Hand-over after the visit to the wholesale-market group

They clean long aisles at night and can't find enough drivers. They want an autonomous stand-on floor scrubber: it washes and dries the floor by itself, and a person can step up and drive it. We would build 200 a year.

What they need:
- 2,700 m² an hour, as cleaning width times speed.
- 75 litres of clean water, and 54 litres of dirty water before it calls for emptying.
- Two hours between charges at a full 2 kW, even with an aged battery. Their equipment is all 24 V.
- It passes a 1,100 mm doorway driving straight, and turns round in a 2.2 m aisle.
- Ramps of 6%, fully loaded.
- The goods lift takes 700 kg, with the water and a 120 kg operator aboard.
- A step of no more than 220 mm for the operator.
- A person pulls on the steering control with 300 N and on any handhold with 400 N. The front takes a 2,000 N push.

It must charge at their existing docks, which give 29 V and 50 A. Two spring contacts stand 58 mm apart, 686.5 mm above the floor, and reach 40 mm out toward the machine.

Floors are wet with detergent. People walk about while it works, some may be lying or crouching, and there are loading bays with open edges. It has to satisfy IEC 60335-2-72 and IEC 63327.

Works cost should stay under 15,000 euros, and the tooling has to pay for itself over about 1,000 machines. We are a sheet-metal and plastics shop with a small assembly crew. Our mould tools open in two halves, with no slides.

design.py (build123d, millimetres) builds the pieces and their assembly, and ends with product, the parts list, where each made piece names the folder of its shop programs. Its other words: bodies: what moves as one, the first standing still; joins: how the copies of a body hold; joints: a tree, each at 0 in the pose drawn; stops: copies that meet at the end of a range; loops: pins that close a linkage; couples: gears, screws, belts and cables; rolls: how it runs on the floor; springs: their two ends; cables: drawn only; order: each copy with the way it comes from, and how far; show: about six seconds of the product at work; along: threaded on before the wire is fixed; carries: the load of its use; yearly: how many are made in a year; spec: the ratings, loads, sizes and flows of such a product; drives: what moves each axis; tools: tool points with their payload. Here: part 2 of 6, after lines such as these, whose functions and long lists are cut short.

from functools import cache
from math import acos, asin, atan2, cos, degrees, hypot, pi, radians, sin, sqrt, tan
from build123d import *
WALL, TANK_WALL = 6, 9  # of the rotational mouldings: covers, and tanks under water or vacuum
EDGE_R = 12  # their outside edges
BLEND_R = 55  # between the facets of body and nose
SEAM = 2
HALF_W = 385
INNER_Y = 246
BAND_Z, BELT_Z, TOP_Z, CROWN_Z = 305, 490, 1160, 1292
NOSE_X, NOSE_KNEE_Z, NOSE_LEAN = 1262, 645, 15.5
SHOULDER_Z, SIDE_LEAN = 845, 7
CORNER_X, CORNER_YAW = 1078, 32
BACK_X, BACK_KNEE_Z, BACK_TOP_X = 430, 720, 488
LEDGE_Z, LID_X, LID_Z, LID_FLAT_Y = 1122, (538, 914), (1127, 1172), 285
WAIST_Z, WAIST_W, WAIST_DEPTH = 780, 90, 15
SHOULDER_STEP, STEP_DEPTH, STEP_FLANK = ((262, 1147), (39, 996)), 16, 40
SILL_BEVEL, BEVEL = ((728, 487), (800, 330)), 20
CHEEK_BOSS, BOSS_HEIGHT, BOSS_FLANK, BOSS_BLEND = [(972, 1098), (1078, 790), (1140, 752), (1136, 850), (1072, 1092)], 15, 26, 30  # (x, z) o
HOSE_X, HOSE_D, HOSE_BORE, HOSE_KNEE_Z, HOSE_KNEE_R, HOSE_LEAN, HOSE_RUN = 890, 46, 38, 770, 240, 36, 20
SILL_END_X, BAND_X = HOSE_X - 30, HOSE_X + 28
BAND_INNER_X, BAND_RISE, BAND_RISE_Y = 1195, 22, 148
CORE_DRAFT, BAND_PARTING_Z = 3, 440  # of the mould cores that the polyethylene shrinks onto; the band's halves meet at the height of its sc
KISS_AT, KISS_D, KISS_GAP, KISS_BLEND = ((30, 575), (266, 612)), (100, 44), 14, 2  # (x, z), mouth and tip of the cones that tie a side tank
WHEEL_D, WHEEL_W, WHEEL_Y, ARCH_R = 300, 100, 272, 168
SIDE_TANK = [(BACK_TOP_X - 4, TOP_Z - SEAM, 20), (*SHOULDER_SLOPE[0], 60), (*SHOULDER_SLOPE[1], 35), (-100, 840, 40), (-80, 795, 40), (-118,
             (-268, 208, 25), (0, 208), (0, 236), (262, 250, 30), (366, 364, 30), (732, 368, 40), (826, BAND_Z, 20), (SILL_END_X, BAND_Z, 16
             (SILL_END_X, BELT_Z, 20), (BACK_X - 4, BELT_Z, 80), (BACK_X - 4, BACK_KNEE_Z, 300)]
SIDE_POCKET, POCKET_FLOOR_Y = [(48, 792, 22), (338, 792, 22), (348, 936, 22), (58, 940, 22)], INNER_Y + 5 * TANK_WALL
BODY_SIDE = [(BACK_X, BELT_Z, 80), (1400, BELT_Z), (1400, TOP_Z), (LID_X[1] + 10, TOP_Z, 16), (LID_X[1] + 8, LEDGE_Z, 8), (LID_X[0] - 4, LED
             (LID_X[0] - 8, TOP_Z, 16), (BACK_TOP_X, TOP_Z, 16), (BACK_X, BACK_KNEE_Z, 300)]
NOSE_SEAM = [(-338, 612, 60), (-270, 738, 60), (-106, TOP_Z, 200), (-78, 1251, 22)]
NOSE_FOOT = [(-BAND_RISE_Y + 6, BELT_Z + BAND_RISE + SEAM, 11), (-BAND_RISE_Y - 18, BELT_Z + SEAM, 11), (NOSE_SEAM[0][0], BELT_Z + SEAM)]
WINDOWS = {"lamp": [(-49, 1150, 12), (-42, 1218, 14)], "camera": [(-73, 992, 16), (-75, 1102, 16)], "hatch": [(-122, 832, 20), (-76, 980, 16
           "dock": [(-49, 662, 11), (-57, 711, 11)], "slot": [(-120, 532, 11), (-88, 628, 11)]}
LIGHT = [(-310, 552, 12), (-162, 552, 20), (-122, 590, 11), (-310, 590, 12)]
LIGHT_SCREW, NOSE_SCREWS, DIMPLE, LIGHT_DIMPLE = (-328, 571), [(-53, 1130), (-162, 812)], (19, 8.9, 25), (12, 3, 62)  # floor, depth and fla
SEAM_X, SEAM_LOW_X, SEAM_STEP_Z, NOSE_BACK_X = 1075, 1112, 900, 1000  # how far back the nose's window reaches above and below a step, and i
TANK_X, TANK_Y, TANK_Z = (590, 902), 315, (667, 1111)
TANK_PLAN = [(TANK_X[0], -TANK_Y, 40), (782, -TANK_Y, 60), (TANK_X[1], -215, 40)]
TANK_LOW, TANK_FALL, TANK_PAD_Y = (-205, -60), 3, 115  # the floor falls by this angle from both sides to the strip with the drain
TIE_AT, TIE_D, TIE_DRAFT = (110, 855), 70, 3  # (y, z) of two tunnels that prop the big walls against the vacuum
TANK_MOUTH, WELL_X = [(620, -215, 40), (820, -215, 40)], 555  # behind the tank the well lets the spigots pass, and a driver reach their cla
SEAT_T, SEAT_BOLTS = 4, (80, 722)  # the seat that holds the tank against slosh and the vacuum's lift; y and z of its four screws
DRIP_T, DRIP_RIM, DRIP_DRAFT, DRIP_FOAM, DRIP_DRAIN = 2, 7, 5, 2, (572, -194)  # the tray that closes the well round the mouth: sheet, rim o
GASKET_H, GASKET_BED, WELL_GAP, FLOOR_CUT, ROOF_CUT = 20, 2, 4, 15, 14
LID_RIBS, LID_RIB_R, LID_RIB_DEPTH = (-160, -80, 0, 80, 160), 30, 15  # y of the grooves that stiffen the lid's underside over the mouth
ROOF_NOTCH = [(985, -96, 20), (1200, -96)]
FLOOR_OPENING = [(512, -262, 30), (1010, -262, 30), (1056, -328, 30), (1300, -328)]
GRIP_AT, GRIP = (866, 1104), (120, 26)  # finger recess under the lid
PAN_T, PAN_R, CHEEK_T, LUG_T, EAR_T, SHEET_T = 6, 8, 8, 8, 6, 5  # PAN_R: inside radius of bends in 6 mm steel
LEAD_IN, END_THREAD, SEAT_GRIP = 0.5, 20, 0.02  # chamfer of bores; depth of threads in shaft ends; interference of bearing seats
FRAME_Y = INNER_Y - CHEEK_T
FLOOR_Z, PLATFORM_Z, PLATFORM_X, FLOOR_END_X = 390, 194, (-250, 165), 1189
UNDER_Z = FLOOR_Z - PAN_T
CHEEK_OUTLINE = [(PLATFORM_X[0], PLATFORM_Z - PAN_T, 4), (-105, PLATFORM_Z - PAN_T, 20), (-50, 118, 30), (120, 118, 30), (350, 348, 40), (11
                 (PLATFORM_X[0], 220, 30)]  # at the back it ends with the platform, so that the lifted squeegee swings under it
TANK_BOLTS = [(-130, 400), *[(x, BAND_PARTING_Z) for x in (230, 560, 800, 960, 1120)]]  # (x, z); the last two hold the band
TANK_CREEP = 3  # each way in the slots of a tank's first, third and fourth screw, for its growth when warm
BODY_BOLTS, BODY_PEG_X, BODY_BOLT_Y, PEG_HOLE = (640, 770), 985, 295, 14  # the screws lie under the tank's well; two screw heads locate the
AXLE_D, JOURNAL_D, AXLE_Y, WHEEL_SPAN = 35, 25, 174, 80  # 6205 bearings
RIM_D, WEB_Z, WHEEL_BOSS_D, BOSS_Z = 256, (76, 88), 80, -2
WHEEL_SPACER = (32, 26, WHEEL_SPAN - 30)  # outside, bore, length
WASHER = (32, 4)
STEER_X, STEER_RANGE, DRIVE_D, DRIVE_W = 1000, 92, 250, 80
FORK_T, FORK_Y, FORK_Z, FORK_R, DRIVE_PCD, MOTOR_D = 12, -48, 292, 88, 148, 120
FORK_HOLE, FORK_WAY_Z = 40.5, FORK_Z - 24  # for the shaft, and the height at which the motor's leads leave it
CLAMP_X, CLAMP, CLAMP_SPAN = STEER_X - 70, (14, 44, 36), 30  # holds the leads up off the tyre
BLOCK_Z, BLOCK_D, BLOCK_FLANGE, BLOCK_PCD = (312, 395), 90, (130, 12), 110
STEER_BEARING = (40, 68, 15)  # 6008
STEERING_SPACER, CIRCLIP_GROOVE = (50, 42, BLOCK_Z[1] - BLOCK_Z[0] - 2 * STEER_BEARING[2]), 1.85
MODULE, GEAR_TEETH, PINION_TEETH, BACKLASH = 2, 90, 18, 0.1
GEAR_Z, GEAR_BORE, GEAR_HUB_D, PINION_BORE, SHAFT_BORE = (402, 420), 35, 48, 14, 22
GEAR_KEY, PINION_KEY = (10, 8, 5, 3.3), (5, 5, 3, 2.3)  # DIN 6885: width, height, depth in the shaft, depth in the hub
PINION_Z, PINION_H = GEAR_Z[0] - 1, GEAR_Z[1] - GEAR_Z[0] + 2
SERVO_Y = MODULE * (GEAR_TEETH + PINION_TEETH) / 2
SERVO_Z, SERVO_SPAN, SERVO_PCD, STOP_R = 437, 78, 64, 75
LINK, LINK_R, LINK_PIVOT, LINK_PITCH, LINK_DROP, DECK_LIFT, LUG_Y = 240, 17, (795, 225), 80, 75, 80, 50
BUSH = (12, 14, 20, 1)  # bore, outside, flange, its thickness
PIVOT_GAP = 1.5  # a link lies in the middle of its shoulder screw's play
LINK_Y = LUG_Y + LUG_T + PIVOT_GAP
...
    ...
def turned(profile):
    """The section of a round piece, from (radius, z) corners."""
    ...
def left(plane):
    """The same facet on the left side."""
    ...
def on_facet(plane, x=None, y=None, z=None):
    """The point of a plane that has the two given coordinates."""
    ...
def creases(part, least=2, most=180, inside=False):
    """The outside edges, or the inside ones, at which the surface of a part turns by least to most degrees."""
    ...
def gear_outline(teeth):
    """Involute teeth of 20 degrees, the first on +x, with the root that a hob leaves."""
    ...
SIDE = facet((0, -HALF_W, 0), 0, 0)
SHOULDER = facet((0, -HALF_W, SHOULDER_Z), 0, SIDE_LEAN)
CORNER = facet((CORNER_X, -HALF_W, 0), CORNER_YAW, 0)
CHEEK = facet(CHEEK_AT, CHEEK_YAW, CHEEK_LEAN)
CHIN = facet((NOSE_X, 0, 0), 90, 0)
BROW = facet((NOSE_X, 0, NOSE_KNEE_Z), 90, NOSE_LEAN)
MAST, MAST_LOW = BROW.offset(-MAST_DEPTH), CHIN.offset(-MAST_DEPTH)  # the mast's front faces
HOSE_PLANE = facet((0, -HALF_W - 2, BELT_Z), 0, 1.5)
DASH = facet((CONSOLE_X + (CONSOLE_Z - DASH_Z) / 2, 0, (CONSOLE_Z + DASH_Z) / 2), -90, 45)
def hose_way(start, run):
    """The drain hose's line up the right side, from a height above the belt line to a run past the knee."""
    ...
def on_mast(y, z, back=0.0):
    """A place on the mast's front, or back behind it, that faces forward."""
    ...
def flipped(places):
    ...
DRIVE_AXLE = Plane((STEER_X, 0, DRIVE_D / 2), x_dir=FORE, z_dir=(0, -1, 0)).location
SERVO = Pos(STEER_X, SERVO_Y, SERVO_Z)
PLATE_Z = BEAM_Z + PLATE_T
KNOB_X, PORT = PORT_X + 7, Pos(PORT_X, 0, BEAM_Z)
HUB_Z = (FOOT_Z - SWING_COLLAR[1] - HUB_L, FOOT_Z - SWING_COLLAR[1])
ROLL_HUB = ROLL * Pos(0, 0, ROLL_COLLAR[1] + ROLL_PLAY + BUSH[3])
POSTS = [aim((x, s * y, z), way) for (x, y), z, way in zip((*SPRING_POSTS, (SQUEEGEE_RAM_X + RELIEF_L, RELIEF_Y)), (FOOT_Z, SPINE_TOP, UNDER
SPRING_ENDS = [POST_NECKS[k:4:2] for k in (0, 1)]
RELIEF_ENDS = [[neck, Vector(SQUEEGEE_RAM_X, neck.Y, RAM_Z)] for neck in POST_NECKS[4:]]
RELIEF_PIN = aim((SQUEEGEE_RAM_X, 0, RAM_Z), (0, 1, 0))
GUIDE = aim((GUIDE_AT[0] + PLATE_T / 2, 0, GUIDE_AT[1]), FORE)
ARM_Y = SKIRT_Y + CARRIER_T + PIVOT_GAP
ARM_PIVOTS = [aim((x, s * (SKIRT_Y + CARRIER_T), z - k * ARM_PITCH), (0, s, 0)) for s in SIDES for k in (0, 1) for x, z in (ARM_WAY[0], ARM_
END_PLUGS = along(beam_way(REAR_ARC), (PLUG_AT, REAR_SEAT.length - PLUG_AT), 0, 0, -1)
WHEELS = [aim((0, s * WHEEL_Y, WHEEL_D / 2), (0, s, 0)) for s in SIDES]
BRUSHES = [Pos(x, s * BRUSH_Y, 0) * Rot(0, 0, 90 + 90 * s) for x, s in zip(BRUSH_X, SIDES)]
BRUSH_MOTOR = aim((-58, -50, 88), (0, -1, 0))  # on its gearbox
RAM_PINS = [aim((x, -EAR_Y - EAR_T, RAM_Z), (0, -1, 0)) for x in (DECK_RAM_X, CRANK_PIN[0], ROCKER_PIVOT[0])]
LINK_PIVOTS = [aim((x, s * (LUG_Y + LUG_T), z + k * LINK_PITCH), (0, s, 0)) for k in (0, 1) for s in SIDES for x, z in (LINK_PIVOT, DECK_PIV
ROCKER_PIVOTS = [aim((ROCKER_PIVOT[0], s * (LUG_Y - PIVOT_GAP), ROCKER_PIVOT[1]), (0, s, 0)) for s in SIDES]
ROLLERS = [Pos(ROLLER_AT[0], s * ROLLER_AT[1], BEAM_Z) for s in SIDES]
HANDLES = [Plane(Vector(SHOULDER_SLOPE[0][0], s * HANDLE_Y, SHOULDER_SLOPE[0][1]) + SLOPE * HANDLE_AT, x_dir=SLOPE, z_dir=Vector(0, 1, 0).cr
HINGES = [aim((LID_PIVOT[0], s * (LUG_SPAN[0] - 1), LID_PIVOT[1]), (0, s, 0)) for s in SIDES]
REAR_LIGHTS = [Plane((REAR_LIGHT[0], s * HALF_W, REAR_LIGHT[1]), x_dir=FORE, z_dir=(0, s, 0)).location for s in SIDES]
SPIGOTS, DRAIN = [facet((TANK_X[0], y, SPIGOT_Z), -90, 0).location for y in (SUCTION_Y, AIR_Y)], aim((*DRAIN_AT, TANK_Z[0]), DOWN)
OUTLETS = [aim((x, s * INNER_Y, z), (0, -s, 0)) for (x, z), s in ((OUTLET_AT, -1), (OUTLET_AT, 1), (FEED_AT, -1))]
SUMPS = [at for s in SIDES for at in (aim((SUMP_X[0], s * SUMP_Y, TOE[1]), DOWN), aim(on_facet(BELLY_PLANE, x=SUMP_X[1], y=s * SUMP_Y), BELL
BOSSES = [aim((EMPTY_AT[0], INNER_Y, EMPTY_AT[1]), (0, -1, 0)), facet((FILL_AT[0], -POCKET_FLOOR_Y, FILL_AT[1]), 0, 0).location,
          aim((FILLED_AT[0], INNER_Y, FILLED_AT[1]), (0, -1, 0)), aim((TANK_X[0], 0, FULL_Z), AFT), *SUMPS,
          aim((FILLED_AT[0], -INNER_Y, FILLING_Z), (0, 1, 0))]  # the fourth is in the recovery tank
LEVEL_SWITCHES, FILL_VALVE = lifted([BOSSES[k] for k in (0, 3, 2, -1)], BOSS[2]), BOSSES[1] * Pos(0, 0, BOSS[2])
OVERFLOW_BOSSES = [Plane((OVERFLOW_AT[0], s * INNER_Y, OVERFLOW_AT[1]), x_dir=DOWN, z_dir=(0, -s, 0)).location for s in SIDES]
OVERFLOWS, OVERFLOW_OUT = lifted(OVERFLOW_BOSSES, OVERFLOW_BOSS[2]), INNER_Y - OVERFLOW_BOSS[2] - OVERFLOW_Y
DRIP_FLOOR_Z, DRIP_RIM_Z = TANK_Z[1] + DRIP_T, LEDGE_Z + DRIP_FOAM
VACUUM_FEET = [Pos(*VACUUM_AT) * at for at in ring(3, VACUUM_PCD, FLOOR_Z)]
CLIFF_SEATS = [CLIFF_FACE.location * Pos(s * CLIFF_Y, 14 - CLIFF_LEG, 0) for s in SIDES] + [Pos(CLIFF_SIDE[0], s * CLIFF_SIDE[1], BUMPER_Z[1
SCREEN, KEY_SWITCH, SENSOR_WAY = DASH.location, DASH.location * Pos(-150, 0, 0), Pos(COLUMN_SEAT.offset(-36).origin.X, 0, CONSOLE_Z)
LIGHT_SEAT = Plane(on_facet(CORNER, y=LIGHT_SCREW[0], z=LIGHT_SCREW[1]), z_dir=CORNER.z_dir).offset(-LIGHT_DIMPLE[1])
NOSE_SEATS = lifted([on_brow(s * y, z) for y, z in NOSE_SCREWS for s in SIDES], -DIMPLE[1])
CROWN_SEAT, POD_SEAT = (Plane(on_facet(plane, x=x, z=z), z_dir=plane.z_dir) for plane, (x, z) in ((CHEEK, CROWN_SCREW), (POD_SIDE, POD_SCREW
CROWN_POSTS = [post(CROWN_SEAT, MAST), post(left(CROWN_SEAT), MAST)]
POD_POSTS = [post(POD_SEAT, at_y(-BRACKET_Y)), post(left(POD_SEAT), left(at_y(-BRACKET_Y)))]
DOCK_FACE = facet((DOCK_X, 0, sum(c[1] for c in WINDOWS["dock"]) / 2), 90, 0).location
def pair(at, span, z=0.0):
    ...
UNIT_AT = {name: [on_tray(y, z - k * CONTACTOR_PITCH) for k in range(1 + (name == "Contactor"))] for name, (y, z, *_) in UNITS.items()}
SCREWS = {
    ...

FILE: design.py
    "Lidar screw": ("ISO4762", 5, 12, [aim((LIDAR_X + 8, s * 20, MAST_Z[1]), DOWN) for s in SIDES]),
    "Nose screw": ("ISO4762", 6, 16, lifted(NOSE_SEATS, WASHER_T)),
    "Light screw": ("TAPPING", 4.2, 16, [LIGHT_SEAT.location, left(LIGHT_SEAT).location]),
    "Marker screw": ("TAPPING", 2.9, 9.5, [at for light in REAR_LIGHTS for at in pair(light, MARKER_SPAN, MARKER_SEAT)]),
    "Crown screw": ("ISO7380", 5, 10, [CROWN_SEAT.location, left(CROWN_SEAT).location]),
}
SCREWS["Left skirt screw"] = (*SCREWS["Right skirt screw"][:3], [left(Plane(at)).location for at in SCREWS["Right skirt screw"][3]])
AT = {name: screw[3] for name, screw in SCREWS.items()}
WASHERS = {"Body washer": "Body screw", "Lug washer": "Lug screw", "Nose washer": "Nose screw", "Mast washer": "Mast screw"}
SEATS = {screw: lifted(AT[screw], -WASHER_T) for screw in WASHERS.values()}
AT |= {washer: SEATS[screw] for washer, screw in WASHERS.items()}


def inserts(side):
    """The threaded inserts in a side tank and in that side of the band."""
    walls = lifted(AT["Tank screw"], -CHEEK_T) + lifted(AT["Bridge screw"], -BRIDGE_T) + lifted(AT["Tray screw"], -TRAY_T)
    tops = lifted(SEATS["Body screw"], -WALL) + AT["Body peg"] + lifted(AT["Handle screw"], -HANDLE_FOOT_T)
    mine = [at for at in walls + tops if at.position.Y * side > 0]
    return [at for at in mine if at.position.X < SILL_END_X], [at for at in mine if at.position.X > SILL_END_X]


AT.update({
    "Frame cheek": [Pos(0, 0, 0), Pos(0, INNER_Y + FRAME_Y, 0)],
    "Cross member": [Pos(STEER_X + s * 77, 0, 0) for s in SIDES],
    "Axle bracket": [Pos(0, s * (AXLE_Y + 9), 0) for s in SIDES],
    "Stub axle": lifted(WHEELS, AXLE_Y - WHEEL_Y),
    "Mast foot": [Pos(0, s * (RIB_Y - LUG_T / 2), 0) for s in SIDES],
    "Link hanger": [Pos(0, s * (LUG_Y + LUG_T / 2), 0) for s in SIDES],
    "Rocker hanger": [Pos(0, s * (LUG_Y + LUG_T / 2), 0) for s in SIDES],
    "Actuator ear": [Pos(0, s * (EAR_Y + EAR_T / 2), 0) for s in SIDES],
    "Wheel hub": WHEELS, "Tyre": WHEELS, "Wheel spacer": lifted(WHEELS, 17),
    "Wheel bearing inner": [at * Pos(0, 0, z) for at in WHEELS for z in (2, 2 + WHEEL_SPAN - 15)],
    "End washer": lifted(AT["Wheel screw"] + AT["Swing screw"] + AT["Hub screw"] + AT["Roll screw"], -WASHER[1]),
    "Steering bearing inner": [Pos(STEER_X, 0, z) for z in (BLOCK_Z[0], BLOCK_Z[1] - STEER_BEARING[2])],
    "Deck link": [Pos(LINK_PIVOT[0], s * (LINK_Y + LUG_T / 2), LINK_PIVOT[1] + k * LINK_PITCH) * Rot(0, -LINK_ANGLE, 0) for k in (0, 1) for s in SIDES],
    "Yoke crank": [Pos(0, s * (EAR_Y + EAR_T / 2), 0) for s in SIDES],
    "Rocker plate": [Pos(0, s * (EAR_Y + EAR_T / 2), 0) for s in SIDES],
    "Pivot bush": lifted(LINK_PIVOTS + ROCKER_PIVOTS, PIVOT_GAP),
    "Pivot screw": LINK_PIVOTS + ROCKER_PIVOTS, "Pivot nut": flipped(lifted(LINK_PIVOTS, -LUG_T)), "Stop nut": flipped(lifted(AT["Steering stop"], -PAN_T)),
    "Swing bearing inner": [Pos(SWING_X, 0, z) for z in (HUB_Z[0], HUB_Z[1] - SWING_BEARING[2])], "Roll bush": [ROLL_HUB, ROLL_HUB * Pos(0, 0, ROLL_HUB_L) * Rot(180, 0, 0)],
    "Spring post": POSTS, **{name: [Plane(a, x_dir=(b - a).cross(Vector(UP)), z_dir=b - a).location for a, b in ends] for name, ends in (("Centring spring", SPRING_ENDS), ("Relief spring", RELIEF_ENDS))},
    "End plug": [Plane(at.position, x_dir=Plane(at).z_dir).location for at in END_PLUGS],
    "Clevis pin": RAM_PINS, "Pin clip": lifted(RAM_PINS, -2 * (EAR_Y + EAR_T) - 1.525) + [RELIEF_PIN * Rot(90 + 90 * s, 0, 0) * Pos(0, 0, EAR_Y + EAR_T + 0.275) for s in SIDES[::-1]],
    "Deck lug": [Pos(0, s * (LUG_Y + LUG_T / 2), 0) for s in SIDES],
    "Skirt post": [Pos(0, s * (DECK_Y - POST_T / 2), 0) for s in SIDES],
    "Skirt bracket": [Pos(0, s * (DECK_Y + ARM_T / 2), 0) for s in SIDES], "Skirt arm": [Pos(0, s * (ARM_Y + ARM_T / 2), -k * ARM_PITCH) for s in SIDES for k in (0, 1)],
    "Arm screw": ARM_PIVOTS, "Arm bush": lifted(ARM_PIVOTS, PIVOT_GAP),
    "Brush gearmotor": lifted(BRUSHES, DECK_Z), "Motor end shield": [at * Pos(0, 0, DECK_Z) * BRUSH_MOTOR * Pos(0, 0, 96) for at in BRUSHES], "Brush shaft": lifted(BRUSHES, DECK_Z),
    "Brush hub": lifted(BRUSHES, BRUSH_H), "Brush magnet": [b * at for b in BRUSHES for at in ring(3, BRUSH_PCD, BRUSH_H)], "Brush": BRUSHES, "Brush ring": BRUSHES,
    "Nozzle": [Pos(x, s * (BRUSH_Y - NOZZLE_R), DECK_Z) for x, s in zip(BRUSH_X, SIDES)],
    "Star knob": [aim((x, s * (DECK_Y + ARM_T), z), (0, s, 0)) for s in SIDES for x, z in SKIRT_KNOBS] + [Pos(KNOB_X, s * KNOB_Y, PLATE_Z) for s in SIDES],
    "End roller": lifted(ROLLERS, 0.2), "Roller screw": ROLLERS,
    "Castor fork": [Pos(x, y, BEAM_Z - BEAM_T - CASTOR_SET) for x, y in CASTORS], "Castor wheel": [Pos(x - CASTOR_TRAIL, y, CASTOR_D / 2) for x, y in CASTORS], "Castor nut": [Pos(x, y, BEAM_Z) for x, y in CASTORS],
    "Bumper post": [Pos(0, s * (FRAME_Y - CHEEK_T / 2), 0) for s in SIDES], "Cliff sensor": CLIFF_SEATS,
    "Post foot": [Pos(0, 0, BUMPER_Z[1] + FOOT_T / 2) * Rot(90 - 90 * s, 0, 0) for s in SIDES], "Foot nut": flipped(lifted(AT["Foot screw"], -FOOT_T - SHEET_T)),
    "Battery stop": [Pos(0, s * (BATTERY_Y + 1 + STOP_T / 2), 0) for s in SIDES], "Battery pad": [Pos(x, 0, CRADLE_Z) for x in (BATTERY_X[0] + 26, BATTERY_X[1] - 26)],
    "Tank pad": [Pos(x, TANK_PAD_Y, TANK_Z[0]) for x in (TANK_X[0] + 40, BATTERY_X[1] - 26)], "Drain plug": lifted(SUMPS, BOSS[2]), "Door baffle": [Pos(0, 0, z) for z in VENT_Z],
    "Insert": inserts(-1)[0] + inserts(1)[0] + inserts(-1)[1] + inserts(1)[1] + lifted(AT["Seat screw"], -SEAT_T) + lifted(SEATS["Lug screw"], -LUG_FOOT),
    "Handle": lifted(HANDLES, HANDLE_FOOT_T), "Handle foot": HANDLES, "Rear light": REAR_LIGHTS, "Balance fitting": OUTLETS[:2], "Tank boss": BOSSES, "Level switch": LEVEL_SWITCHES,
    "Overflow boss": OVERFLOW_BOSSES, "Overflow elbow": OVERFLOWS, "Contactor": UNIT_AT["Contactor"],
    "Tank spigot": SPIGOTS, "Vacuum mount": VACUUM_FEET, "Hose clamp": [SPIGOTS[1] * Pos(0, 0, 12), Pos(*VACUUM_AT, VACUUM_Z + 172), DRAIN * Pos(0, 0, 12) * Rot(0, 0, 180), PORT * Pos(0, 0, 2.5) * Rot(0, 0, 180)],
    "Wiring duct": [Pos(0, s * CHANNEL_Y, FLOOR_Z) for s in SIDES],
    "Board standoff": lifted(AT["Board screw"], -BOARD_GAP - BOARD[2] - TRAY_T),
    "Screen nut": flipped([SCREEN * Pos(s * SCREEN_STUDS[0] / 2, t * SCREEN_STUDS[1] / 2, -CONSOLE_T) for s in SIDES for t in SIDES]),
    "Door nut": flipped(lifted(AT["Door screw"], -2 * CONSOLE_T)),
    "Stop button": [DASH.location * Pos(185, -12, 0), Pos(sum(BRIDGE_BOLTS) / 2, POD_Y + 22, CONSOLE_Z)], "Push button": [DASH.location * Pos(-200, s * 22, 0) for s in SIDES],  # back away and reset; horn
    "Hinge barrel": HINGES, "Hinge shaft": HINGES,
    "Lid lug": [Pos(0, s * sum(LUG_SPAN) / 2, 0) for s in SIDES],
    "Mast rib": [Pos(0, s * (RIB_Y + RIB_T / 2), 0) for s in SIDES],
    "Nose standoff": lifted(NOSE_SEATS, DIMPLE[1] - MAST_DEPTH), "Crown post": [p[0] for p in CROWN_POSTS], "Pod post": [p[0] for p in POD_POSTS],
    "Cradle": [Pos(sum(BATTERY_X) / 2, 0, 0) * Rot(0, 0, turn) for turn in (0, 180)],
    "Charge contact": pair(DOCK_FACE, CONTACT_SPAN), "Contact washer": lifted(AT["Contact screw"], -1),
    "Hose grommet": [Pos(SUCTION_X, SUCTION_Y, FLOOR_Z), GUIDE], "Overflow grommet": [Pos(OVERFLOW_AT[0], s * OVERFLOW_Y, FLOOR_Z) for s in SIDES], "Large grommet": [Pos(*point, FLOOR_Z) for point, _ in FLOOR_WAYS[:2]],
    "Small grommet": [Pos(*point, FLOOR_Z) for point, _ in FLOOR_WAYS[2:]] + [aim((PLATFORM_X[1], s * 84, TOE_WAY_Z), AFT) for s in SIDES],
    "Mast grommet": [on_mast(*way) for way in MAST_WAYS.values()], "Slot grommet": [on_mast(0, z) for z in (MAST_SLOT[0], DOCK_WAY_Z)],
    "Cable bush": [Pos(STEER_X, 0, GEAR_Z[1] + 7), aim((STEER_X, 0, FORK_Z), DOWN)], "Console grommet": [SENSOR_WAY],
    "Lead bush": [*[aim((CHEEK_WAY[0], s * FRAME_Y, CHEEK_WAY[1]), (0, -s, 0)) for s in SIDES], aim((BUMPER_WAY[1][0] - BUMPER_T, FLOOR_WAYS[2][0][1], EDGE_WAY_Z), AFT), aim((*LIDAR_WAY, MAST_Z[1] - MAST_T), DOWN)],
})
AT["Panel nut"] = flipped(lifted(AT["Stop button"] + AT["Push button"] + [KEY_SWITCH], -CONSOLE_T))
AT["Nozzle nut"] = flipped(lifted(AT["Nozzle"], -DECK_T))
AT |= {f"{name} bearing outer": AT[f"{name} bearing inner"] for name in ("Wheel", "Steering", "Swing")}


# ================================================================ rotational mouldings: each is its form less the same form inset by the wall
@cache
def skin(inset=0.0):
    """The faceted surface that body, lid, nose and crown share."""
    with BuildPart() as hull:
        with Locations((700, 0, 730)):
            Box(1400, 900, 1300)
        for plane in (SIDE, SHOULDER, CORNER, CHEEK):
            split(bisect_by=plane.offset(-BLEND_R), keep=Keep.BOTTOM)
            split(bisect_by=left(plane).offset(-BLEND_R), keep=Keep.BOTTOM)
        for plane in (CHIN, BROW):
            split(bisect_by=plane.offset(-BLEND_R), keep=Keep.BOTTOM)
        offset(amount=BLEND_R - inset, kind=Kind.ARC)
    return hull.part

def cheek_boss(inset):
    """The raised panel on the right facet."""
    foot = [on_facet(CHEEK, x=x, z=z) for x, z in CHEEK_BOSS]
    with BuildPart() as boss:
        with Locations(Plane(sum(foot, Vector()) / len(foot), z_dir=CHEEK.z_dir).offset(-inset - 1)):
            Box(600, 600, BOSS_HEIGHT + 1, align=ON)
        for a, b in zip(foot, foot[1:] + foot[:1]):
            out = (b - a).normalized().cross(CHEEK.z_dir)
            flank = out * sin(radians(BOSS_FLANK)) + CHEEK.z_dir * cos(radians(BOSS_FLANK))
            split(bisect_by=Plane(a, z_dir=flank).offset(-inset), keep=Keep.BOTTOM)
        fillet(creases(boss.part, 2, 90), BOSS_BLEND - inset)
    return boss.part


@cache
def body_form(inset=0.0):
    """The light body, pulled sideways out of its mould."""
    way = hose_way(-80, HOSE_RUN + 85)
    groove_r, waist_x = HOSE_D / 2 + 4 + inset, BACK_X - 10
    vee = outline([(-HALF_W - WAIST_DEPTH, WAIST_Z - WAIST_W), (-HALF_W + WAIST_DEPTH, WAIST_Z, 50), (-HALF_W - WAIST_DEPTH, WAIST_Z + WAIST_W)], Plane.YZ.offset(waist_x), -inset)
    with BuildPart() as waist:
        revolve(vee, Axis((waist_x, 0, BELT_Z), (0, 1, 0)))
        mirror(about=Plane.XZ)
    with BuildPart() as groove:
        with BuildSketch(Plane(way @ 0, x_dir=HOSE_PLANE.z_dir, z_dir=way % 0)):
            Circle(groove_r)
        sweep(path=way)
        with Locations(Plane(way @ 1, x_dir=HOSE_PLANE.z_dir, z_dir=way % 1), Plane(way @ 0, x_dir=HOSE_PLANE.z_dir, z_dir=-(way % 0))):
            Sphere(groove_r, arc_size1=0, align=ON)
    with BuildPart() as form:
        add(skin(inset))
        add(waist.part, mode=CUT)
        fillet(creases(form.part), 60 - inset)
        add(groove.part, mode=CUT)
        fillet(creases(form.part), 18 - inset)
        extrude(outline(BODY_SIDE, Plane.XZ, inset), 500, both=True, mode=KEEP)
        fillet(creases(form.part), EDGE_R - inset)
        add([cheek_boss(inset), cheek_boss(inset).mirror(Plane.XZ)])
        fillet(creases(form.part, inside=True), BOSS_BLEND + inset)
    return form.part


@cache
def side_tank_form(inset=0.0, pocket=True):
    """The right solution tank: wing, wheel arch and sill. The two hold 75 litres up to the lower full switch."""
    top = on_facet(SHOULDER, x=0, z=TOP_Z + 60)
    section = [(-INNER_Y, 100), (-HALF_W, 100), (-HALF_W, WAIST_Z - WAIST_W / 2, 60), (-HALF_W + WAIST_DEPTH, WAIST_Z, 50), (-HALF_W, WAIST_Z + WAIST_W / 2, 40),
               (-HALF_W, SHOULDER_Z, BLEND_R), (top.Y, top.Z), (-INNER_Y, top.Z)]
    a, b = (on_facet(SHOULDER, x=x, z=z) for x, z in SHOULDER_STEP)
    run = STEP_DEPTH / tan(radians(STEP_FLANK))
    step = outline([(-run, STEP_DEPTH), (run, -STEP_DEPTH, 20), (400, -STEP_DEPTH), (400, STEP_DEPTH)], Plane(b + (b - a) * 0.75, x_dir=SHOULDER.z_dir.cross(a - b), z_dir=a - b), -inset)
    c, d = (on_facet(SIDE, x=x, z=z) for x, z in SILL_BEVEL)
    bevel = outline([(-20, 20 * tan(radians(BEVEL))), (200, -200 * tan(radians(BEVEL))), (200, 40), (-20, 40)], Plane(c + (c - d) * 0.15, x_dir=SIDE.z_dir.cross(d - c), z_dir=d - c), -inset)
    with BuildSketch(Plane.XZ) as profile:
        add(outline(SIDE_TANK))
        with Locations((0, WHEEL_D / 2)):
            Circle(ARCH_R, mode=CUT)
        fillet([v for v in profile.vertices() if abs(hypot(v.X, v.Y - WHEEL_D / 2) - ARCH_R) < 0.01 and v.Y < 260], 18)
        if inset:
            offset(amount=-inset)
    with BuildPart() as recess:
        narrower = (HALF_W - POCKET_FLOOR_Y) * tan(radians(CORE_DRAFT)) - inset * tan(radians(90 - CORE_DRAFT) / 2)
        extrude(outline(SIDE_POCKET, Plane.XZ.offset(POCKET_FLOOR_Y - inset), narrower), 120, taper=-CORE_DRAFT)
        fillet(recess.edges().group_by(Axis.Y)[-1], 10 + inset)
    with BuildPart() as form:
        extrude(outline(section, Plane.YZ.offset(300), inset), 700, both=True)
        extrude(step, 2.6 * (b - a).length, mode=CUT)
        fillet(creases(form.part, STEP_FLANK - 0.1, STEP_FLANK + 0.1), 16 - inset)
        extrude(bevel, 1.6 * (c - d).length, mode=CUT)
        fillet(creases(form.part, BEVEL - 0.1, BEVEL + 0.1), 30 - inset)
        extrude(profile.sketch, 500, mode=KEEP)
        if pocket:
            add(recess.part, mode=CUT)
        add([aim((x, -INNER_Y, z), (0, -1, 0)) * kiss_off(inset) for x, z in KISS_AT], mode=CUT)
        fillet(creases(form.part, 2, 120), EDGE_R - inset)
        if inset:
            fillet(creases(form.part, 120), KISS_BLEND)
    return form.part


def kiss_off(inset):
    """A cone from a side tank's inner face to just short of its outer one."""
    (mouth, tip), depth = KISS_D, HALF_W - INNER_Y - KISS_GAP
    flank = atan2((mouth - tip) / 2, depth)
    r, top = tip / 2 + inset * tan(pi / 4 - flank / 2), depth + inset
    with BuildPart() as cone:
        revolve(turned([(0, -10), (r + (top + 10) * tan(flank), -10), (r, top, 6 + inset), (0, top)]), Axis.Z)
    return cone.part


@cache
def band_form(inset=0.0):
    """The dark band round the nose, pulled up and down out of its mould; its inner U widens both ways from a land that is screwed to the frame."""
    tip = on_facet(CORNER, x=NOSE_X - 3, z=0).Y + 2
    plan = [(NOSE_X - 3, tip, BLEND_R), (CORNER_X, -HALF_W, BLEND_R), (BAND_X, -HALF_W, 18)]
    front = [(-400, BAND_Z), (-400, BELT_Z), (-BAND_RISE_Y - 14, BELT_Z, 8), (-BAND_RISE_Y + 10, BELT_Z + BAND_RISE, 16)]
    r, land, reach = 40, INSERT_HEAD / 2 + 5, 160
    waist = r + inset
    section = turned(both_sides([(0, -reach), (waist + (reach - land) * tan(radians(CORE_DRAFT)), -reach), (waist, -land, 100 - inset)], 1))
    corners = [Pos(BAND_INNER_X - r, s * (INNER_Y - r), BAND_PARTING_Z) * Rot(0, 0, 45 * (s - 1)) for s in SIDES]
    with BuildPart() as core:
        extrude(outline(oblong((BAND_X - 100, BAND_INNER_X - r), (r - INNER_Y, INNER_Y - r)), Plane.XY.offset(BAND_PARTING_Z)), reach, both=True)
        for at in corners:
            revolve(at * section, Axis(at.position, UP), 90)
        extrude(corners[1] * section, 2 * (INNER_Y - r), dir=(0, -1, 0))
        for at in (corners[0], corners[1] * Rot(0, 0, 90)):
            extrude(at * section, BAND_INNER_X - r - BAND_X + 100, dir=AFT)
    with BuildPart() as form:
        extrude(outline(both_sides(plan, 1), inset=inset), 600)
        extrude(outline(both_sides(front), Plane.YZ, inset), 1400, mode=KEEP)
        add(core.part, mode=CUT)
        fillet(creases(form.part), EDGE_R - inset)
    return form.part


@cache
def lid_form(inset=0.0):
    """The double-walled lid, with a bevel along each side and grooves in its underside."""
    (back, _, _), (front, _, _) = TANK_MOUTH
    r, run = LID_RIB_R + inset, front - back - 2 * (LID_RIB_R + 5)
    with BuildPart() as groove:
        with BuildSketch():
            SlotCenterToCenter(run, 2 * r)
            split(bisect_by=Plane.XZ)
        revolve(axis=Axis.X)
    with BuildPart() as form:
        add(skin(inset))
        extrude(outline(both_sides([(-400, LID_Z[0]), (-400, LID_Z[0] + 6), (-LID_FLAT_Y, LID_Z[1], 60)]), Plane.YZ, inset), 1400, mode=KEEP)
        extrude(outline(oblong(LID_X, (-400, 400)), inset=inset), 1400, mode=KEEP)
        add([Pos((back + front) / 2, y, LID_Z[0] + LID_RIB_DEPTH - LID_RIB_R) * Rot(90, 0, 0) * groove.part for y in LID_RIBS], mode=CUT)
        fillet(creases(form.part), EDGE_R - 1 - inset)
    return form.part


def dimple(floor, depth, flank, inset):
    r, high = floor / 2 + inset * tan(radians(90 - flank) / 2), 2 * depth
    with BuildPart() as cup:
        revolve(turned([(0, -inset), (r, -inset, 5 + inset), (r + high * tan(radians(flank)), high - inset), (0, high - inset)]), Axis.Z)
    return cup.part


@cache
def nose_form(inset=0.0):
    """The closed shell that the nose is routed from, pulled forward out of its mould; its screws lie in dimples."""
    with BuildPart() as form:
        add(skin(inset))
        extrude(outline([(NOSE_BACK_X, 455, 16), (1400, 455), (1400, 1285), (NOSE_BACK_X, 1285, 16)], Plane.XZ, inset), 500, both=True, mode=KEEP)
        fillet(creases(form.part), EDGE_R - inset)
        add([at * dimple(*DIMPLE, inset) for at in NOSE_SEATS] + [at * dimple(*LIGHT_DIMPLE, inset) for at in AT["Light screw"]], mode=CUT)
        fillet(creases(form.part), EDGE_R - 3 - inset)
    return form.part


@cache
def recovery_tank_form(inset=0.0):
    """Pulled fore and aft out of its mould, whose halves meet in the middle of the tunnels."""
    (a, b), (low, high), fall, side = TANK_LOW, TANK_Z, tan(radians(TANK_FALL)), TANK_Y + 40
    section = [(-side, low + (side + a) * fall), (a, low, 200), (b, low, 200), (side, low + (side - b) * fall), (side, high), (-side, high)]
    half, waist = (TANK_X[1] - TANK_X[0]) / 2 + 10, TIE_D / 2 + inset
    mouth = waist + half * tan(radians(TIE_DRAFT))
    with BuildPart() as tunnel:
        revolve(turned([(0, -half), (mouth, -half), (waist, 0, 200 - inset), (mouth, half), (0, half)]), Axis.Z)
    with BuildPart() as form:
        extrude(outline(both_sides(TANK_PLAN, 1), Plane.XY.offset(low - 10), inset), high - low + 20)
        extrude(outline(section, Plane.YZ, inset), NOSE_X, mode=KEEP)
        add([aim((sum(TANK_X) / 2, s * TIE_AT[0], TIE_AT[1]), FORE) * tunnel.part for s in SIDES], mode=CUT)
        fillet(creases(form.part), EDGE_R - inset)
    return form.part


def tank_mouth(inset=0.0, z=0.0):
    return outline(both_sides(TANK_MOUTH, 1), Plane.XY.offset(z), inset)


def tank_well(z=0.0, inset=0.0):
    """The opening in the body that the recovery tank is lowered through."""
    return outline(both_sides([(WELL_X, *TANK_PLAN[0][1:]), *TANK_PLAN[1:]], 1), Plane.XY.offset(z), inset - WELL_GAP)


def nose_outline(x=0.0):
    return outline(both_sides(NOSE_FOOT + NOSE_SEAM), Plane.YZ.offset(x))


def nose_window(x=0.0):
    """The opening that the nose fills in body and crown."""
    return outline(both_sides([(NOSE_SEAM[0][0], BELT_Z - 40), *NOSE_SEAM]), Plane.YZ.offset(x), -SEAM)


def window(name, inset=0.0, x=0.0):
    return outline(both_sides(WINDOWS[name]), Plane.YZ.offset(x), inset)


def light_window(side, inset=0.0, x=0.0):
    return outline([(-side * y, z, r) for y, z, r in LIGHT], Plane.YZ.offset(x), inset)


def grip_plane(side):
    """The floor of the finger recess under the lid's front corner."""
    edge = on_facet(CHEEK, x=GRIP_AT[0], z=GRIP_AT[1])
    return Plane((edge.X, -side * edge.Y, edge.Z), x_dir=(CHEEK.x_dir.X, -side * CHEEK.x_dir.Y, 0))


def grip_recess(side):
    return outline(oblong((-GRIP[0] / 2, GRIP[0] / 2), (-GRIP[1], GRIP[1]), 22), grip_plane(side))


def body_holes():
    """(places, diameter, depth) of what is drilled in the body; a fourth number is a countersink's diameter."""
    backs = [aim((BACK_X - 5, at.position.Y, at.position.Z), AFT) for at in SPIGOTS + LEVEL_SWITCHES[1:2] + AT["Seat screw"][:2]]
    return [(backs[:2], 64, 70), (backs[2:], 32, 70), (flipped(lifted(SEATS["Body screw"], -WALL)), CLEAR[8], WALL + 3), (flipped(AT["Body peg"]), PEG_HOLE, WALL + 3)]


def side_tank_holes(side):
    own = ([Pos(*FILLER_AT, TOP_Z - SEAM)], 44) if side > 0 else (OUTLETS[2:], 16)
    through = [(places, d, TANK_WALL + 3) for places, d in [([at for at in BOSSES if at.position.Y * side > 0], BOSS[0]), ([OUTLETS[side > 0]], 25), ([OVERFLOW_BOSSES[side > 0]], OVERFLOW_BOSS[0]), own]]
    return [*through, (inserts(side)[0], INSERT_D, TANK_WALL + 3, INSERT_HEAD), (pair(REAR_LIGHTS[side > 0], MARKER_SPAN), *MARKER_PILOT)]


def band_holes():
    return [(inserts(-1)[1] + inserts(1)[1], INSERT_D, WALL + 3, INSERT_HEAD)]


def lid_holes():
    return [(lifted(SEATS["Lug screw"], -LUG_FOOT), INSERT_D, WALL + 3, INSERT_HEAD)]


def recovery_tank_holes():
    return [([*SPIGOTS, DRAIN], HOSE_BORE, TANK_WALL + 3), (BOSSES[3:4], BOSS[0], TANK_WALL + 3), (lifted(AT["Seat screw"], -SEAT_T), INSERT_D, TANK_WALL + 3, INSERT_HEAD)]


def nose_holes():
    return [(NOSE_SEATS, CLEAR[6], WALL + 3), (AT["Light screw"], CLEAR[4], WALL + 3)]


def drilled(holes):
    shafts = [solid for places, d, depth, *_ in holes for solid in bores(places, d, depth, 1)]
    return shafts + [Solid.make_cone(d / 2 - 1, top / 2 + 1, (top - d) / 2 + 2, Plane(at).offset((d - top) / 2 - 1)) for places, d, _, *sunk in holes for top in sunk for at in places]


@cache
def make_body():
    """The light housing over the battery and round the recovery tank."""
    with BuildPart() as body:
        add(body_form())
        add(body_form(WALL), mode=CUT)
        extrude(outline(both_sides(FLOOR_OPENING, 1), Plane.XY.offset(BELT_Z + FLOOR_CUT)), 20, dir=DOWN, mode=CUT)
        extrude(tank_well(LEDGE_Z - 9), 12, mode=CUT)
        extrude(outline(both_sides(ROOF_NOTCH, 1), Plane.XY.offset(TOP_Z - ROOF_CUT)), 20, mode=CUT)
        for side in SIDES:
            extrude(grip_recess(side), 24, mode=CUT)
        extrude(nose_window(SEAM_LOW_X), 250, mode=CUT)
        extrude(split(nose_window(SEAM_X), Plane.XY.offset(SEAM_STEP_Z), mode=Mode.PRIVATE), 250, dir=FORE, mode=CUT)
        add(drilled(body_holes()), mode=CUT)
    return body.part


@cache
def make_right_tank():
    with BuildPart() as tank:
        add(side_tank_form())
        add(side_tank_form(TANK_WALL), mode=CUT)
        add(drilled(side_tank_holes(-1)), mode=CUT)
    return tank.part


@cache
def make_left_tank():
    """The right tank's mirror image, with a filler in place of the pocket"""
    with BuildPart() as tank:
        add(side_tank_form(0, False).mirror(Plane.XZ))
        add(side_tank_form(TANK_WALL, False).mirror(Plane.XZ), mode=CUT)
        add(drilled(side_tank_holes(1)), mode=CUT)
    return tank.part


@cache
def make_front_band():
    with BuildPart() as band:
        add(band_form())
        add(band_form(WALL), mode=CUT)
        add(drilled(band_holes()), mode=CUT)
    return band.part


@cache
def make_lid():
    with BuildPart() as lid:
        add(lid_form())
        add(lid_form(WALL), mode=CUT)
        add(drilled(lid_holes()), mode=CUT)
    return lid.part


@cache
def make_recovery_tank():
    """Holds 54 litres up to its level switch"""
    with BuildPart() as tank:
        add(recovery_tank_form())
        add(recovery_tank_form(TANK_WALL), mode=CUT)
        extrude(tank_mouth(0, TANK_Z[1] - TANK_WALL), TANK_WALL, mode=CUT)
        add(drilled(recovery_tank_holes()), mode=CUT)
    return tank.part


def drip_form(inset=0.0):
    """The room under the drip tray's upper face; inset, that under its lower face."""
    depth, edge = DRIP_RIM_Z - TANK_Z[1], 0.5 + DRIP_T
    with BuildPart() as hollow:
        extrude(tank_well(DRIP_FLOOR_Z - inset, edge + depth * tan(radians(DRIP_DRAFT)) - inset * tan(radians(90 - DRIP_DRAFT) / 2)), 2 * depth, dir=UP, taper=-DRIP_DRAFT)
        fillet(hollow.edges().group_by(Axis.Z)[0], DRIP_T + inset)
    with BuildPart() as form:
        extrude(tank_well(TANK_Z[1] - 10, -30), DRIP_RIM_Z + DRIP_T - inset - TANK_Z[1] + 10, dir=UP)
        add(hollow.part, mode=CUT)
        fillet(form.faces().sort_by(Axis.Z)[-1].inner_wires()[0].edges(), 2 * DRIP_T - inset)
    return form.part


def drip_holes():
    return [([Pos(*DRIP_DRAIN, DRIP_FLOOR_Z)], 14, DRIP_T + 6)]


@cache
def make_drip_tray():
    """Lies on the tank and the body's ledge, and leads rinse water and drips to a drain of its own, clear of the battery. The lid's seal clips it to the tank's mouth"""
    with BuildPart() as tray:
        add(drip_form())
        add(drip_form(DRIP_T), mode=CUT)
        extrude(tank_well(TANK_Z[1], -DRIP_RIM), 20, dir=UP, mode=KEEP)
        extrude(tank_mouth(0, TANK_Z[1]), DRIP_T, dir=UP, mode=CUT)
        add(drilled(drip_holes()), mode=CUT)
    return tray.part


@cache
def make_nose():
    with BuildPart() as nose:
        add(nose_form())
        add(nose_form(WALL), mode=CUT)
        extrude(nose_outline(NOSE_BACK_X + 30), 300, mode=KEEP)
        for name in WINDOWS:
            extrude(window(name, x=SEAM_X - 20), 250, mode=CUT)
        for side in SIDES:
            extrude(light_window(side, x=SEAM_X), 250, mode=CUT)
        add(drilled(nose_holes()), mode=CUT)
    return nose.part


# ================================================================ frame
def side_plate(corners, thickness, holes=(), y=0.0, slots=()):
    """A flat piece in side view, its middle at y, with (x, z, diameter) holes and (x, z, width, travel) slots."""
    with BuildPart() as plate:
        with BuildSketch(at_y(y)):
            add(outline(corners))
            for x, z, d in holes:
                with Locations((x, z)):
                    Circle(d / 2, mode=CUT)
            for x, z, width, travel in slots:
                with Locations((x, z)):
                    SlotCenterToCenter(travel, width, mode=CUT)
        extrude(amount=thickness / 2, both=True)
    return plate.part


@cache
def make_frame_pan():
    """Platform, toe wall and floor in one plate."""
    way = [(PLATFORM_X[0], PLATFORM_Z), (PLATFORM_X[1], PLATFORM_Z, PAN_R), (PLATFORM_X[1], FLOOR_Z, PAN_R + PAN_T), (FLOOR_END_X, FLOOR_Z)]
    with BuildPart() as pan:
        extrude(sheet_section(way, 0, -PAN_T, Plane.XZ), FRAME_Y, both=True)
        for s in SIDES:
            extrude(outline([(FLOOR_END_X - 36, s * FRAME_Y), (FLOOR_END_X, s * (FRAME_Y - 36)), (FLOOR_END_X, s * FRAME_Y)]), FLOOR_Z + 1, dir=UP, mode=CUT)
        for point, d in (((STEER_X, 0), BLOCK_D - 9.5), ((HOSE_X, DRAIN_AT[1]), HOSE_D + 6), ((SUCTION_X, SUCTION_Y), GROMMETS["Hose grommet"][0]), (VACUUM_AT, 50),
                         *[((OVERFLOW_AT[0], s * OVERFLOW_Y), GROMMETS["Overflow grommet"][0]) for s in SIDES], *FLOOR_WAYS):
            add(bores([Pos(*point, FLOOR_Z)], d, PAN_T), mode=CUT)
        for at in AT["Battery stop"]:
            extrude(at * outline(oblong(STOP_TAB, (-STOP_T / 2, STOP_T / 2)), Plane.XY.offset(FLOOR_Z), -0.2), PAN_T, dir=DOWN, mode=CUT)
        add(bores(AT["Small grommet"][-2:], GROMMETS["Small grommet"][0], PAN_T), mode=CUT)
        add(bores(AT["Block screw"], CLEAR[8], PAN_T) + bores(POSTS[4:], POST_GROOVE[0] + 0.2, PAN_T), mode=CUT)
        add(bores(AT["Steering stop"], 8, PAN_T) + bores(AT["Bracket screw"] + AT["Cradle screw"] + VACUUM_FEET, 6, 2 * PAN_T), mode=CUT)
        add(bores(AT["Console screw"][-2:] + AT["Pump screw"] + AT["Pedal screw"] + AT["Cliff bracket screw"], 5, 2 * PAN_T), mode=CUT)
    return pan.part


@cache
def make_frame_cheek():
    sliding = [TANK_BOLTS[k] for k in (0, 2, 3)]
    holes = [(*bolt, CLEAR[8]) for bolt in TANK_BOLTS if bolt not in sliding] + [(x, z, 10) for x, z in POST_BOLTS]
    holes += [(0, WHEEL_D / 2, AXLE_D + 0.3), (*OUTLET_AT, 40), (*FEED_AT, 28), (*EMPTY_AT, BOSS[1] + 4), (*CHEEK_WAY, SNAP_BUSHES["Lead bush"][0])]
    return side_plate(CHEEK_OUTLINE, CHEEK_T, holes, CHEEK_T / 2 - INNER_Y, [(*bolt, CLEAR[8], 2 * TANK_CREEP) for bolt in sliding])


@cache
def make_battery_stop():
    """Its tab stands in a slot of the floor and is welded from below, so that no bead meets the battery."""
    a, b, (c, d) = BATTERY_X[0] + 25, BATTERY_X[1] - 25, STOP_TAB
    return side_plate([(a, FLOOR_Z), (c, FLOOR_Z), (c, UNDER_Z), (d, UNDER_Z), (d, FLOOR_Z), (b, FLOOR_Z), (b - 20, FLOOR_Z + STOP_H, 12), (a + 20, FLOOR_Z + STOP_H, 12)], STOP_T)


@cache
def make_cross_member():
    with BuildPart() as member:
        extrude(outline(both_sides([(-FRAME_Y, UNDER_Z), (-FRAME_Y, UNDER_Z - 34), (-110, UNDER_Z - 62, 60)]), Plane.YZ), CHEEK_T / 2, both=True)
    return member.part


@cache
def make_axle_bracket():
    """Its back is upright, clear of the swinging squeegee and its hose."""
    top, low = PLATFORM_Z - PAN_T, WHEEL_D / 2 - 28
    return side_plate([(-28, top), (-28, low, 24), (30, low, 20), (80, top)], CHEEK_T, [(0, WHEEL_D / 2, AXLE_D + 0.3)])


def axle_profile():
    shoulder = WHEEL_Y + 2 - AXLE_Y
    end = shoulder + WHEEL_SPAN - 0.3
    return [(AXLE_D / 2, shoulder - 2), (AXLE_D / 2 - 2, shoulder), (JOURNAL_D / 2, shoulder), (JOURNAL_D / 2, end - 1), (JOURNAL_D / 2 - 1, end)]


@cache
def make_stub_axle():
    end = axle_profile()[-1][1]
    with BuildPart() as axle:
        revolve(turned([(0, 0), (AXLE_D / 2, 0), *axle_profile(), (0, end)]), Axis.Z)
        add(tapped_bore(Pos(0, 0, end), 8, END_THREAD), mode=CUT)
    return axle.part


def tapped_bore(at, d, depth):
    """A blind thread, with the tap drill's run-on and point."""
    core, floor = (d - PITCH[d]) / 2 + 0.025, depth + 4 * PITCH[d]
    with BuildPart() as bore:
        revolve(turned([(0, 0), (d / 2, 0), (d / 2, -depth), (core, -depth), (core, -floor), (0, -floor - core * tan(radians(31)))]), Axis.Z)
    return at * bore.part


@cache
def make_link_hanger():
    x, z = LINK_PIVOT
    return side_plate([(x - 75, UNDER_Z), (x - 20, z + 40, 30), (x - 20, z - 20, 18), (x + 20, z - 20, 18), (x + 20, z + 40, 30), (x + 60, UNDER_Z)], LUG_T, [(x, z, 10), (x, z + LINK_PITCH, 10), (*CRANK_PIN, 18)])


@cache
def make_rocker_hanger():
    x, z = ROCKER_PIVOT
    back = PLATFORM_X[1] + PAN_T
    return side_plate([(back + 10, UNDER_Z), (back, UNDER_Z - 10), (back, z + 50), (x - 12, z - 20, 18), (x + 22, z - 20, 18), (x + 45, UNDER_Z)], LUG_T, [(x, z, BUSH[1]), (x, RAM_Z, 18), (*OUTLET_AT, 28)])


@cache
def make_actuator_ear():
    a, b = SQUEEGEE_RAM_X - RELIEF, DECK_RAM_X
    return side_plate([(a - 12, UNDER_Z), (a - 12, RAM_Z - 16, 12), (b + 16, RAM_Z - 16, 12), (b + 16, UNDER_Z)], EAR_T, [(b, RAM_Z, PIN_D + 0.3)], slots=[(a + RELIEF / 2, RAM_Z, PIN_D + 0.3, RELIEF)])


@cache
def make_mast_foot():
    """The mast's ribs are bolted to the outer sides of two of them."""
    face, (x, top) = MAST_LOW.origin.X - MAST_T - 2, MAST_BOLTS[1]
    return side_plate([(face - 78, FLOOR_Z), (face, FLOOR_Z), (face, top + 16, 8), (x - 20, top + 16, 12)], LUG_T, [(x, z, 8) for x, z in MAST_BOLTS])


# ================================================================ rear wheels
def wheel_casting(stock=0.0):
    """The hub's outside, with draft; stock is left on the face of the boss."""
    rim, boss = RIM_D / 2, WHEEL_BOSS_D / 2
    return [(0, BOSS_Z - stock), (boss - 2 - stock / 41, BOSS_Z - stock), (boss, WEB_Z[0], 6), (rim - 11, WEB_Z[0], 6), (rim - 9, 0), (rim - 2, 0), (rim, sum(WEB_Z) / 2), (rim - 0.5, WHEEL_W),
            (rim - 8, WHEEL_W), (rim - 11, WEB_Z[1], 4), (0, WEB_Z[1])]


def wheel_bore():
    seat = (52 - SEAT_GRIP) / 2  # for 6205 bearings
    return [(seat + LEAD_IN, BOSS_Z), (seat, BOSS_Z + LEAD_IN), (seat, 17), (23, 17), (23, WHEEL_SPAN - 13), (seat, WHEEL_SPAN - 13), (seat, WEB_Z[1] - LEAD_IN), (seat + LEAD_IN, WEB_Z[1])]


@cache
def make_wheel_hub():
    with BuildPart() as hub:
        revolve(turned(wheel_casting()), Axis.Z)
        revolve(turned([(0, BOSS_Z), *wheel_bore(), (0, WEB_Z[1])]), Axis.Z, mode=CUT)
    return hub.part


def tyre_profile():
    rim = RIM_D / 2
    return [(rim - 2, 0), (WHEEL_D / 2 - 1, 0, 8), (WHEEL_D / 2, WHEEL_W / 2), (WHEEL_D / 2 - 1, WHEEL_W, 8), (rim - 0.5, WHEEL_W), (rim, sum(WEB_Z) / 2)]


@cache
def make_tyre():
    with BuildPart() as tyre:
        revolve(turned(tyre_profile()), Axis.Z)
    return tyre.part


def tube(outside, bore, length):
    with BuildPart() as piece:
        Cylinder(outside / 2, length, align=ON)
        Hole(bore / 2)
    return piece.part


@cache
def make_wheel_spacer():
    return tube(*WHEEL_SPACER)


@cache
def make_end_washer():
    return tube(WASHER[0], CLEAR[8], WASHER[1])


# ================================================================ steering
def block_profile():
    low, high = BLOCK_Z
    flange, pilot = BLOCK_FLANGE[0] / 2, BLOCK_D / 2 - 5
    return [(BLOCK_D / 2, low), (BLOCK_D / 2, UNDER_Z - BLOCK_FLANGE[1]), (flange, UNDER_Z - BLOCK_FLANGE[1]), (flange, UNDER_Z), (pilot, UNDER_Z), (pilot, high - 1), (pilot - 1, high)]


def block_bore():
    low, high = BLOCK_Z
    seat, deep = (STEER_BEARING[1] - SEAT_GRIP) / 2, STEER_BEARING[2]
    return [(seat + LEAD_IN, high), (seat, high - LEAD_IN), (seat, high - deep), (seat - 4, high - deep), (seat - 4, low + deep), (seat, low + deep), (seat, low + LEAD_IN), (seat + LEAD_IN, low)]


@cache
def make_steering_block():
    with BuildPart() as block:
        revolve(turned(block_profile() + block_bore()), Axis.Z)
        add(bores(ring(6, BLOCK_PCD, UNDER_Z), 8, BLOCK_FLANGE[1]), mode=CUT)
    return block.part


@cache
def make_steering_spacer():
    return tube(*STEERING_SPACER)

def shaft_profile():
    journal, seat = STEER_BEARING[0] / 2, GEAR_BORE / 2 - 0.025
    return [(journal, FORK_Z), (journal, FORK_Z + FORK_T), (journal + 4, FORK_Z + FORK_T), (journal + 4, BLOCK_Z[0]), (journal, BLOCK_Z[0]), (journal, BLOCK_Z[1] - 1.5),
            (journal - 1, BLOCK_Z[1] - 0.5), (seat, BLOCK_Z[1] - 0.5), (seat, GEAR_Z[1] + 6), (seat - 1, GEAR_Z[1] + 7)]


@cache
def make_steering_shaft():
    """Hollow, for the wheel drive's leads."""
    with BuildPart() as shaft:
        revolve(turned(shaft_profile() + [(SHAFT_BORE / 2, GEAR_Z[1] + 7), (SHAFT_BORE / 2, FORK_Z)]), Axis.Z)
        with Locations((0, 0, GEAR_Z[1])):
            add(tube(GEAR_BORE + 1, GEAR_BORE - 2, CIRCLIP_GROOVE), mode=CUT)  # DIN 471 groove
        extrude(key_outline(), 10, mode=CUT)
    return shaft.part


def key_outline():
    with BuildSketch(Plane.YZ.offset(GEAR_BORE / 2 - GEAR_KEY[2])) as key:
        with Locations((0, GEAR_Z[1] - 12)):
            SlotOverall(20, GEAR_KEY[0], rotation=90)
    return key.sketch


def lead_in(at, bore):
    """The chamfer at the mouth of a bore."""
    return Solid.make_cone(bore / 2, bore / 2 + LEAD_IN, LEAD_IN, Plane(at).offset(-LEAD_IN))


def keyed_bore(bore, key):
    with BuildSketch() as hole:
        Circle(bore / 2)
        Rectangle(bore / 2 + key[3], key[0], align=(Align.MIN, Align.CENTER))
    return hole.sketch


@cache
def make_steering_gear():
    with BuildPart() as gear:
        extrude(Pos(0, 0, GEAR_Z[0]) * gear_outline(GEAR_TEETH), GEAR_Z[1] - GEAR_Z[0], dir=UP)
        with Locations((0, 0, BLOCK_Z[1])):
            Cylinder(GEAR_HUB_D / 2, GEAR_Z[0] - BLOCK_Z[1], align=ON)
        add(lead_in(aim((0, 0, BLOCK_Z[1]), DOWN), GEAR_BORE), mode=CUT)
        extrude(keyed_bore(GEAR_BORE, GEAR_KEY), GEAR_Z[1], mode=CUT)
        add(bores([Pos(STOP_R, 0, GEAR_Z[1])], 8, GEAR_Z[1] - GEAR_Z[0]), mode=CUT)
    return gear.part


@cache
def make_steering_pinion():
    with BuildPart() as pinion:
        extrude(gear_outline(PINION_TEETH), PINION_H, dir=UP)
        extrude(keyed_bore(PINION_BORE, PINION_KEY), PINION_H, mode=CUT)
        add(lead_in(Pos(0, 0, PINION_H), PINION_BORE), mode=CUT)
    return pinion.part


@cache
def make_fork():
    """The wheel drive hangs on its leg, with the motor through the large hole."""
    way = [(62, FORK_Z), (FORK_Y, FORK_Z, 16), (FORK_Y, DRIVE_D / 2 - FORK_R)]
    with BuildPart() as fork:
        extrude(sheet_section(way, 0, -FORK_T, Plane.YZ.offset(STEER_X)), FORK_R, both=True)
        with BuildSketch(Plane.XZ):
            with Locations((STEER_X, DRIVE_D / 2)):
                Circle(FORK_R)
                Rectangle(2 * FORK_R, DRIVE_D, align=(Align.CENTER, Align.MIN))
        extrude(amount=100, both=True, mode=KEEP)
        extrude(outline(both_sides([(-FORK_R, -100), (-FORK_R, 10, 20), (-40, 62, 20)]), Plane.XY.shift_origin((STEER_X, 0, 0))), 400, mode=KEEP)
        add(bores([Pos(STEER_X, 0, FORK_Z + FORK_T)], FORK_HOLE, FORK_T), mode=CUT)
        add(bores([DRIVE_AXLE * Pos(0, 0, FORK_T - FORK_Y)], MOTOR_D + 0.5, FORK_T), mode=CUT)
        add(bores(AT["Drive screw"], CLEAR[8], FORK_T) + bores(lifted(AT["Clamp screw"], -CLAMP[2]), 5, FORK_T), mode=CUT)
    return fork.part


@cache
def make_servo_bracket():
    r = 6
    way = [(-SERVO_SPAN - 38, FLOOR_Z), (-SERVO_SPAN + SHEET_T, FLOOR_Z, r + SHEET_T), (-SERVO_SPAN + SHEET_T, SERVO_Z - SHEET_T, r)]
    with BuildPart() as bracket:
        extrude(sheet_section(both_sides(way), 0, SHEET_T, Plane.XZ.shift_origin((STEER_X, 0, 0)).offset(-SERVO_Y - 46)), 90)
        add(bores([SERVO], 40.3, SHEET_T), mode=CUT)
        add(bores(AT["Servo screw"], CLEAR[6], SHEET_T) + bores(AT["Bracket screw"], CLEAR[6], SHEET_T), mode=CUT)
    return bracket.part


# ================================================================ lifts
@cache
def make_deck_link():
    with BuildPart() as link:
        with BuildSketch(Plane.XZ):
            with Locations((-LINK / 2, 0)):
                SlotCenterToCenter(LINK, 2 * LINK_R)
                with GridLocations(LINK, 0, 2, 1):
                    Circle(BUSH[1] / 2, mode=CUT)
        extrude(amount=LUG_T / 2, both=True)
    return link.part


@cache
def make_yoke_tube():
    return tube(YOKE_TUBE[0], YOKE_TUBE[0] - 2 * YOKE_TUBE[1], 2 * LINK_Y)
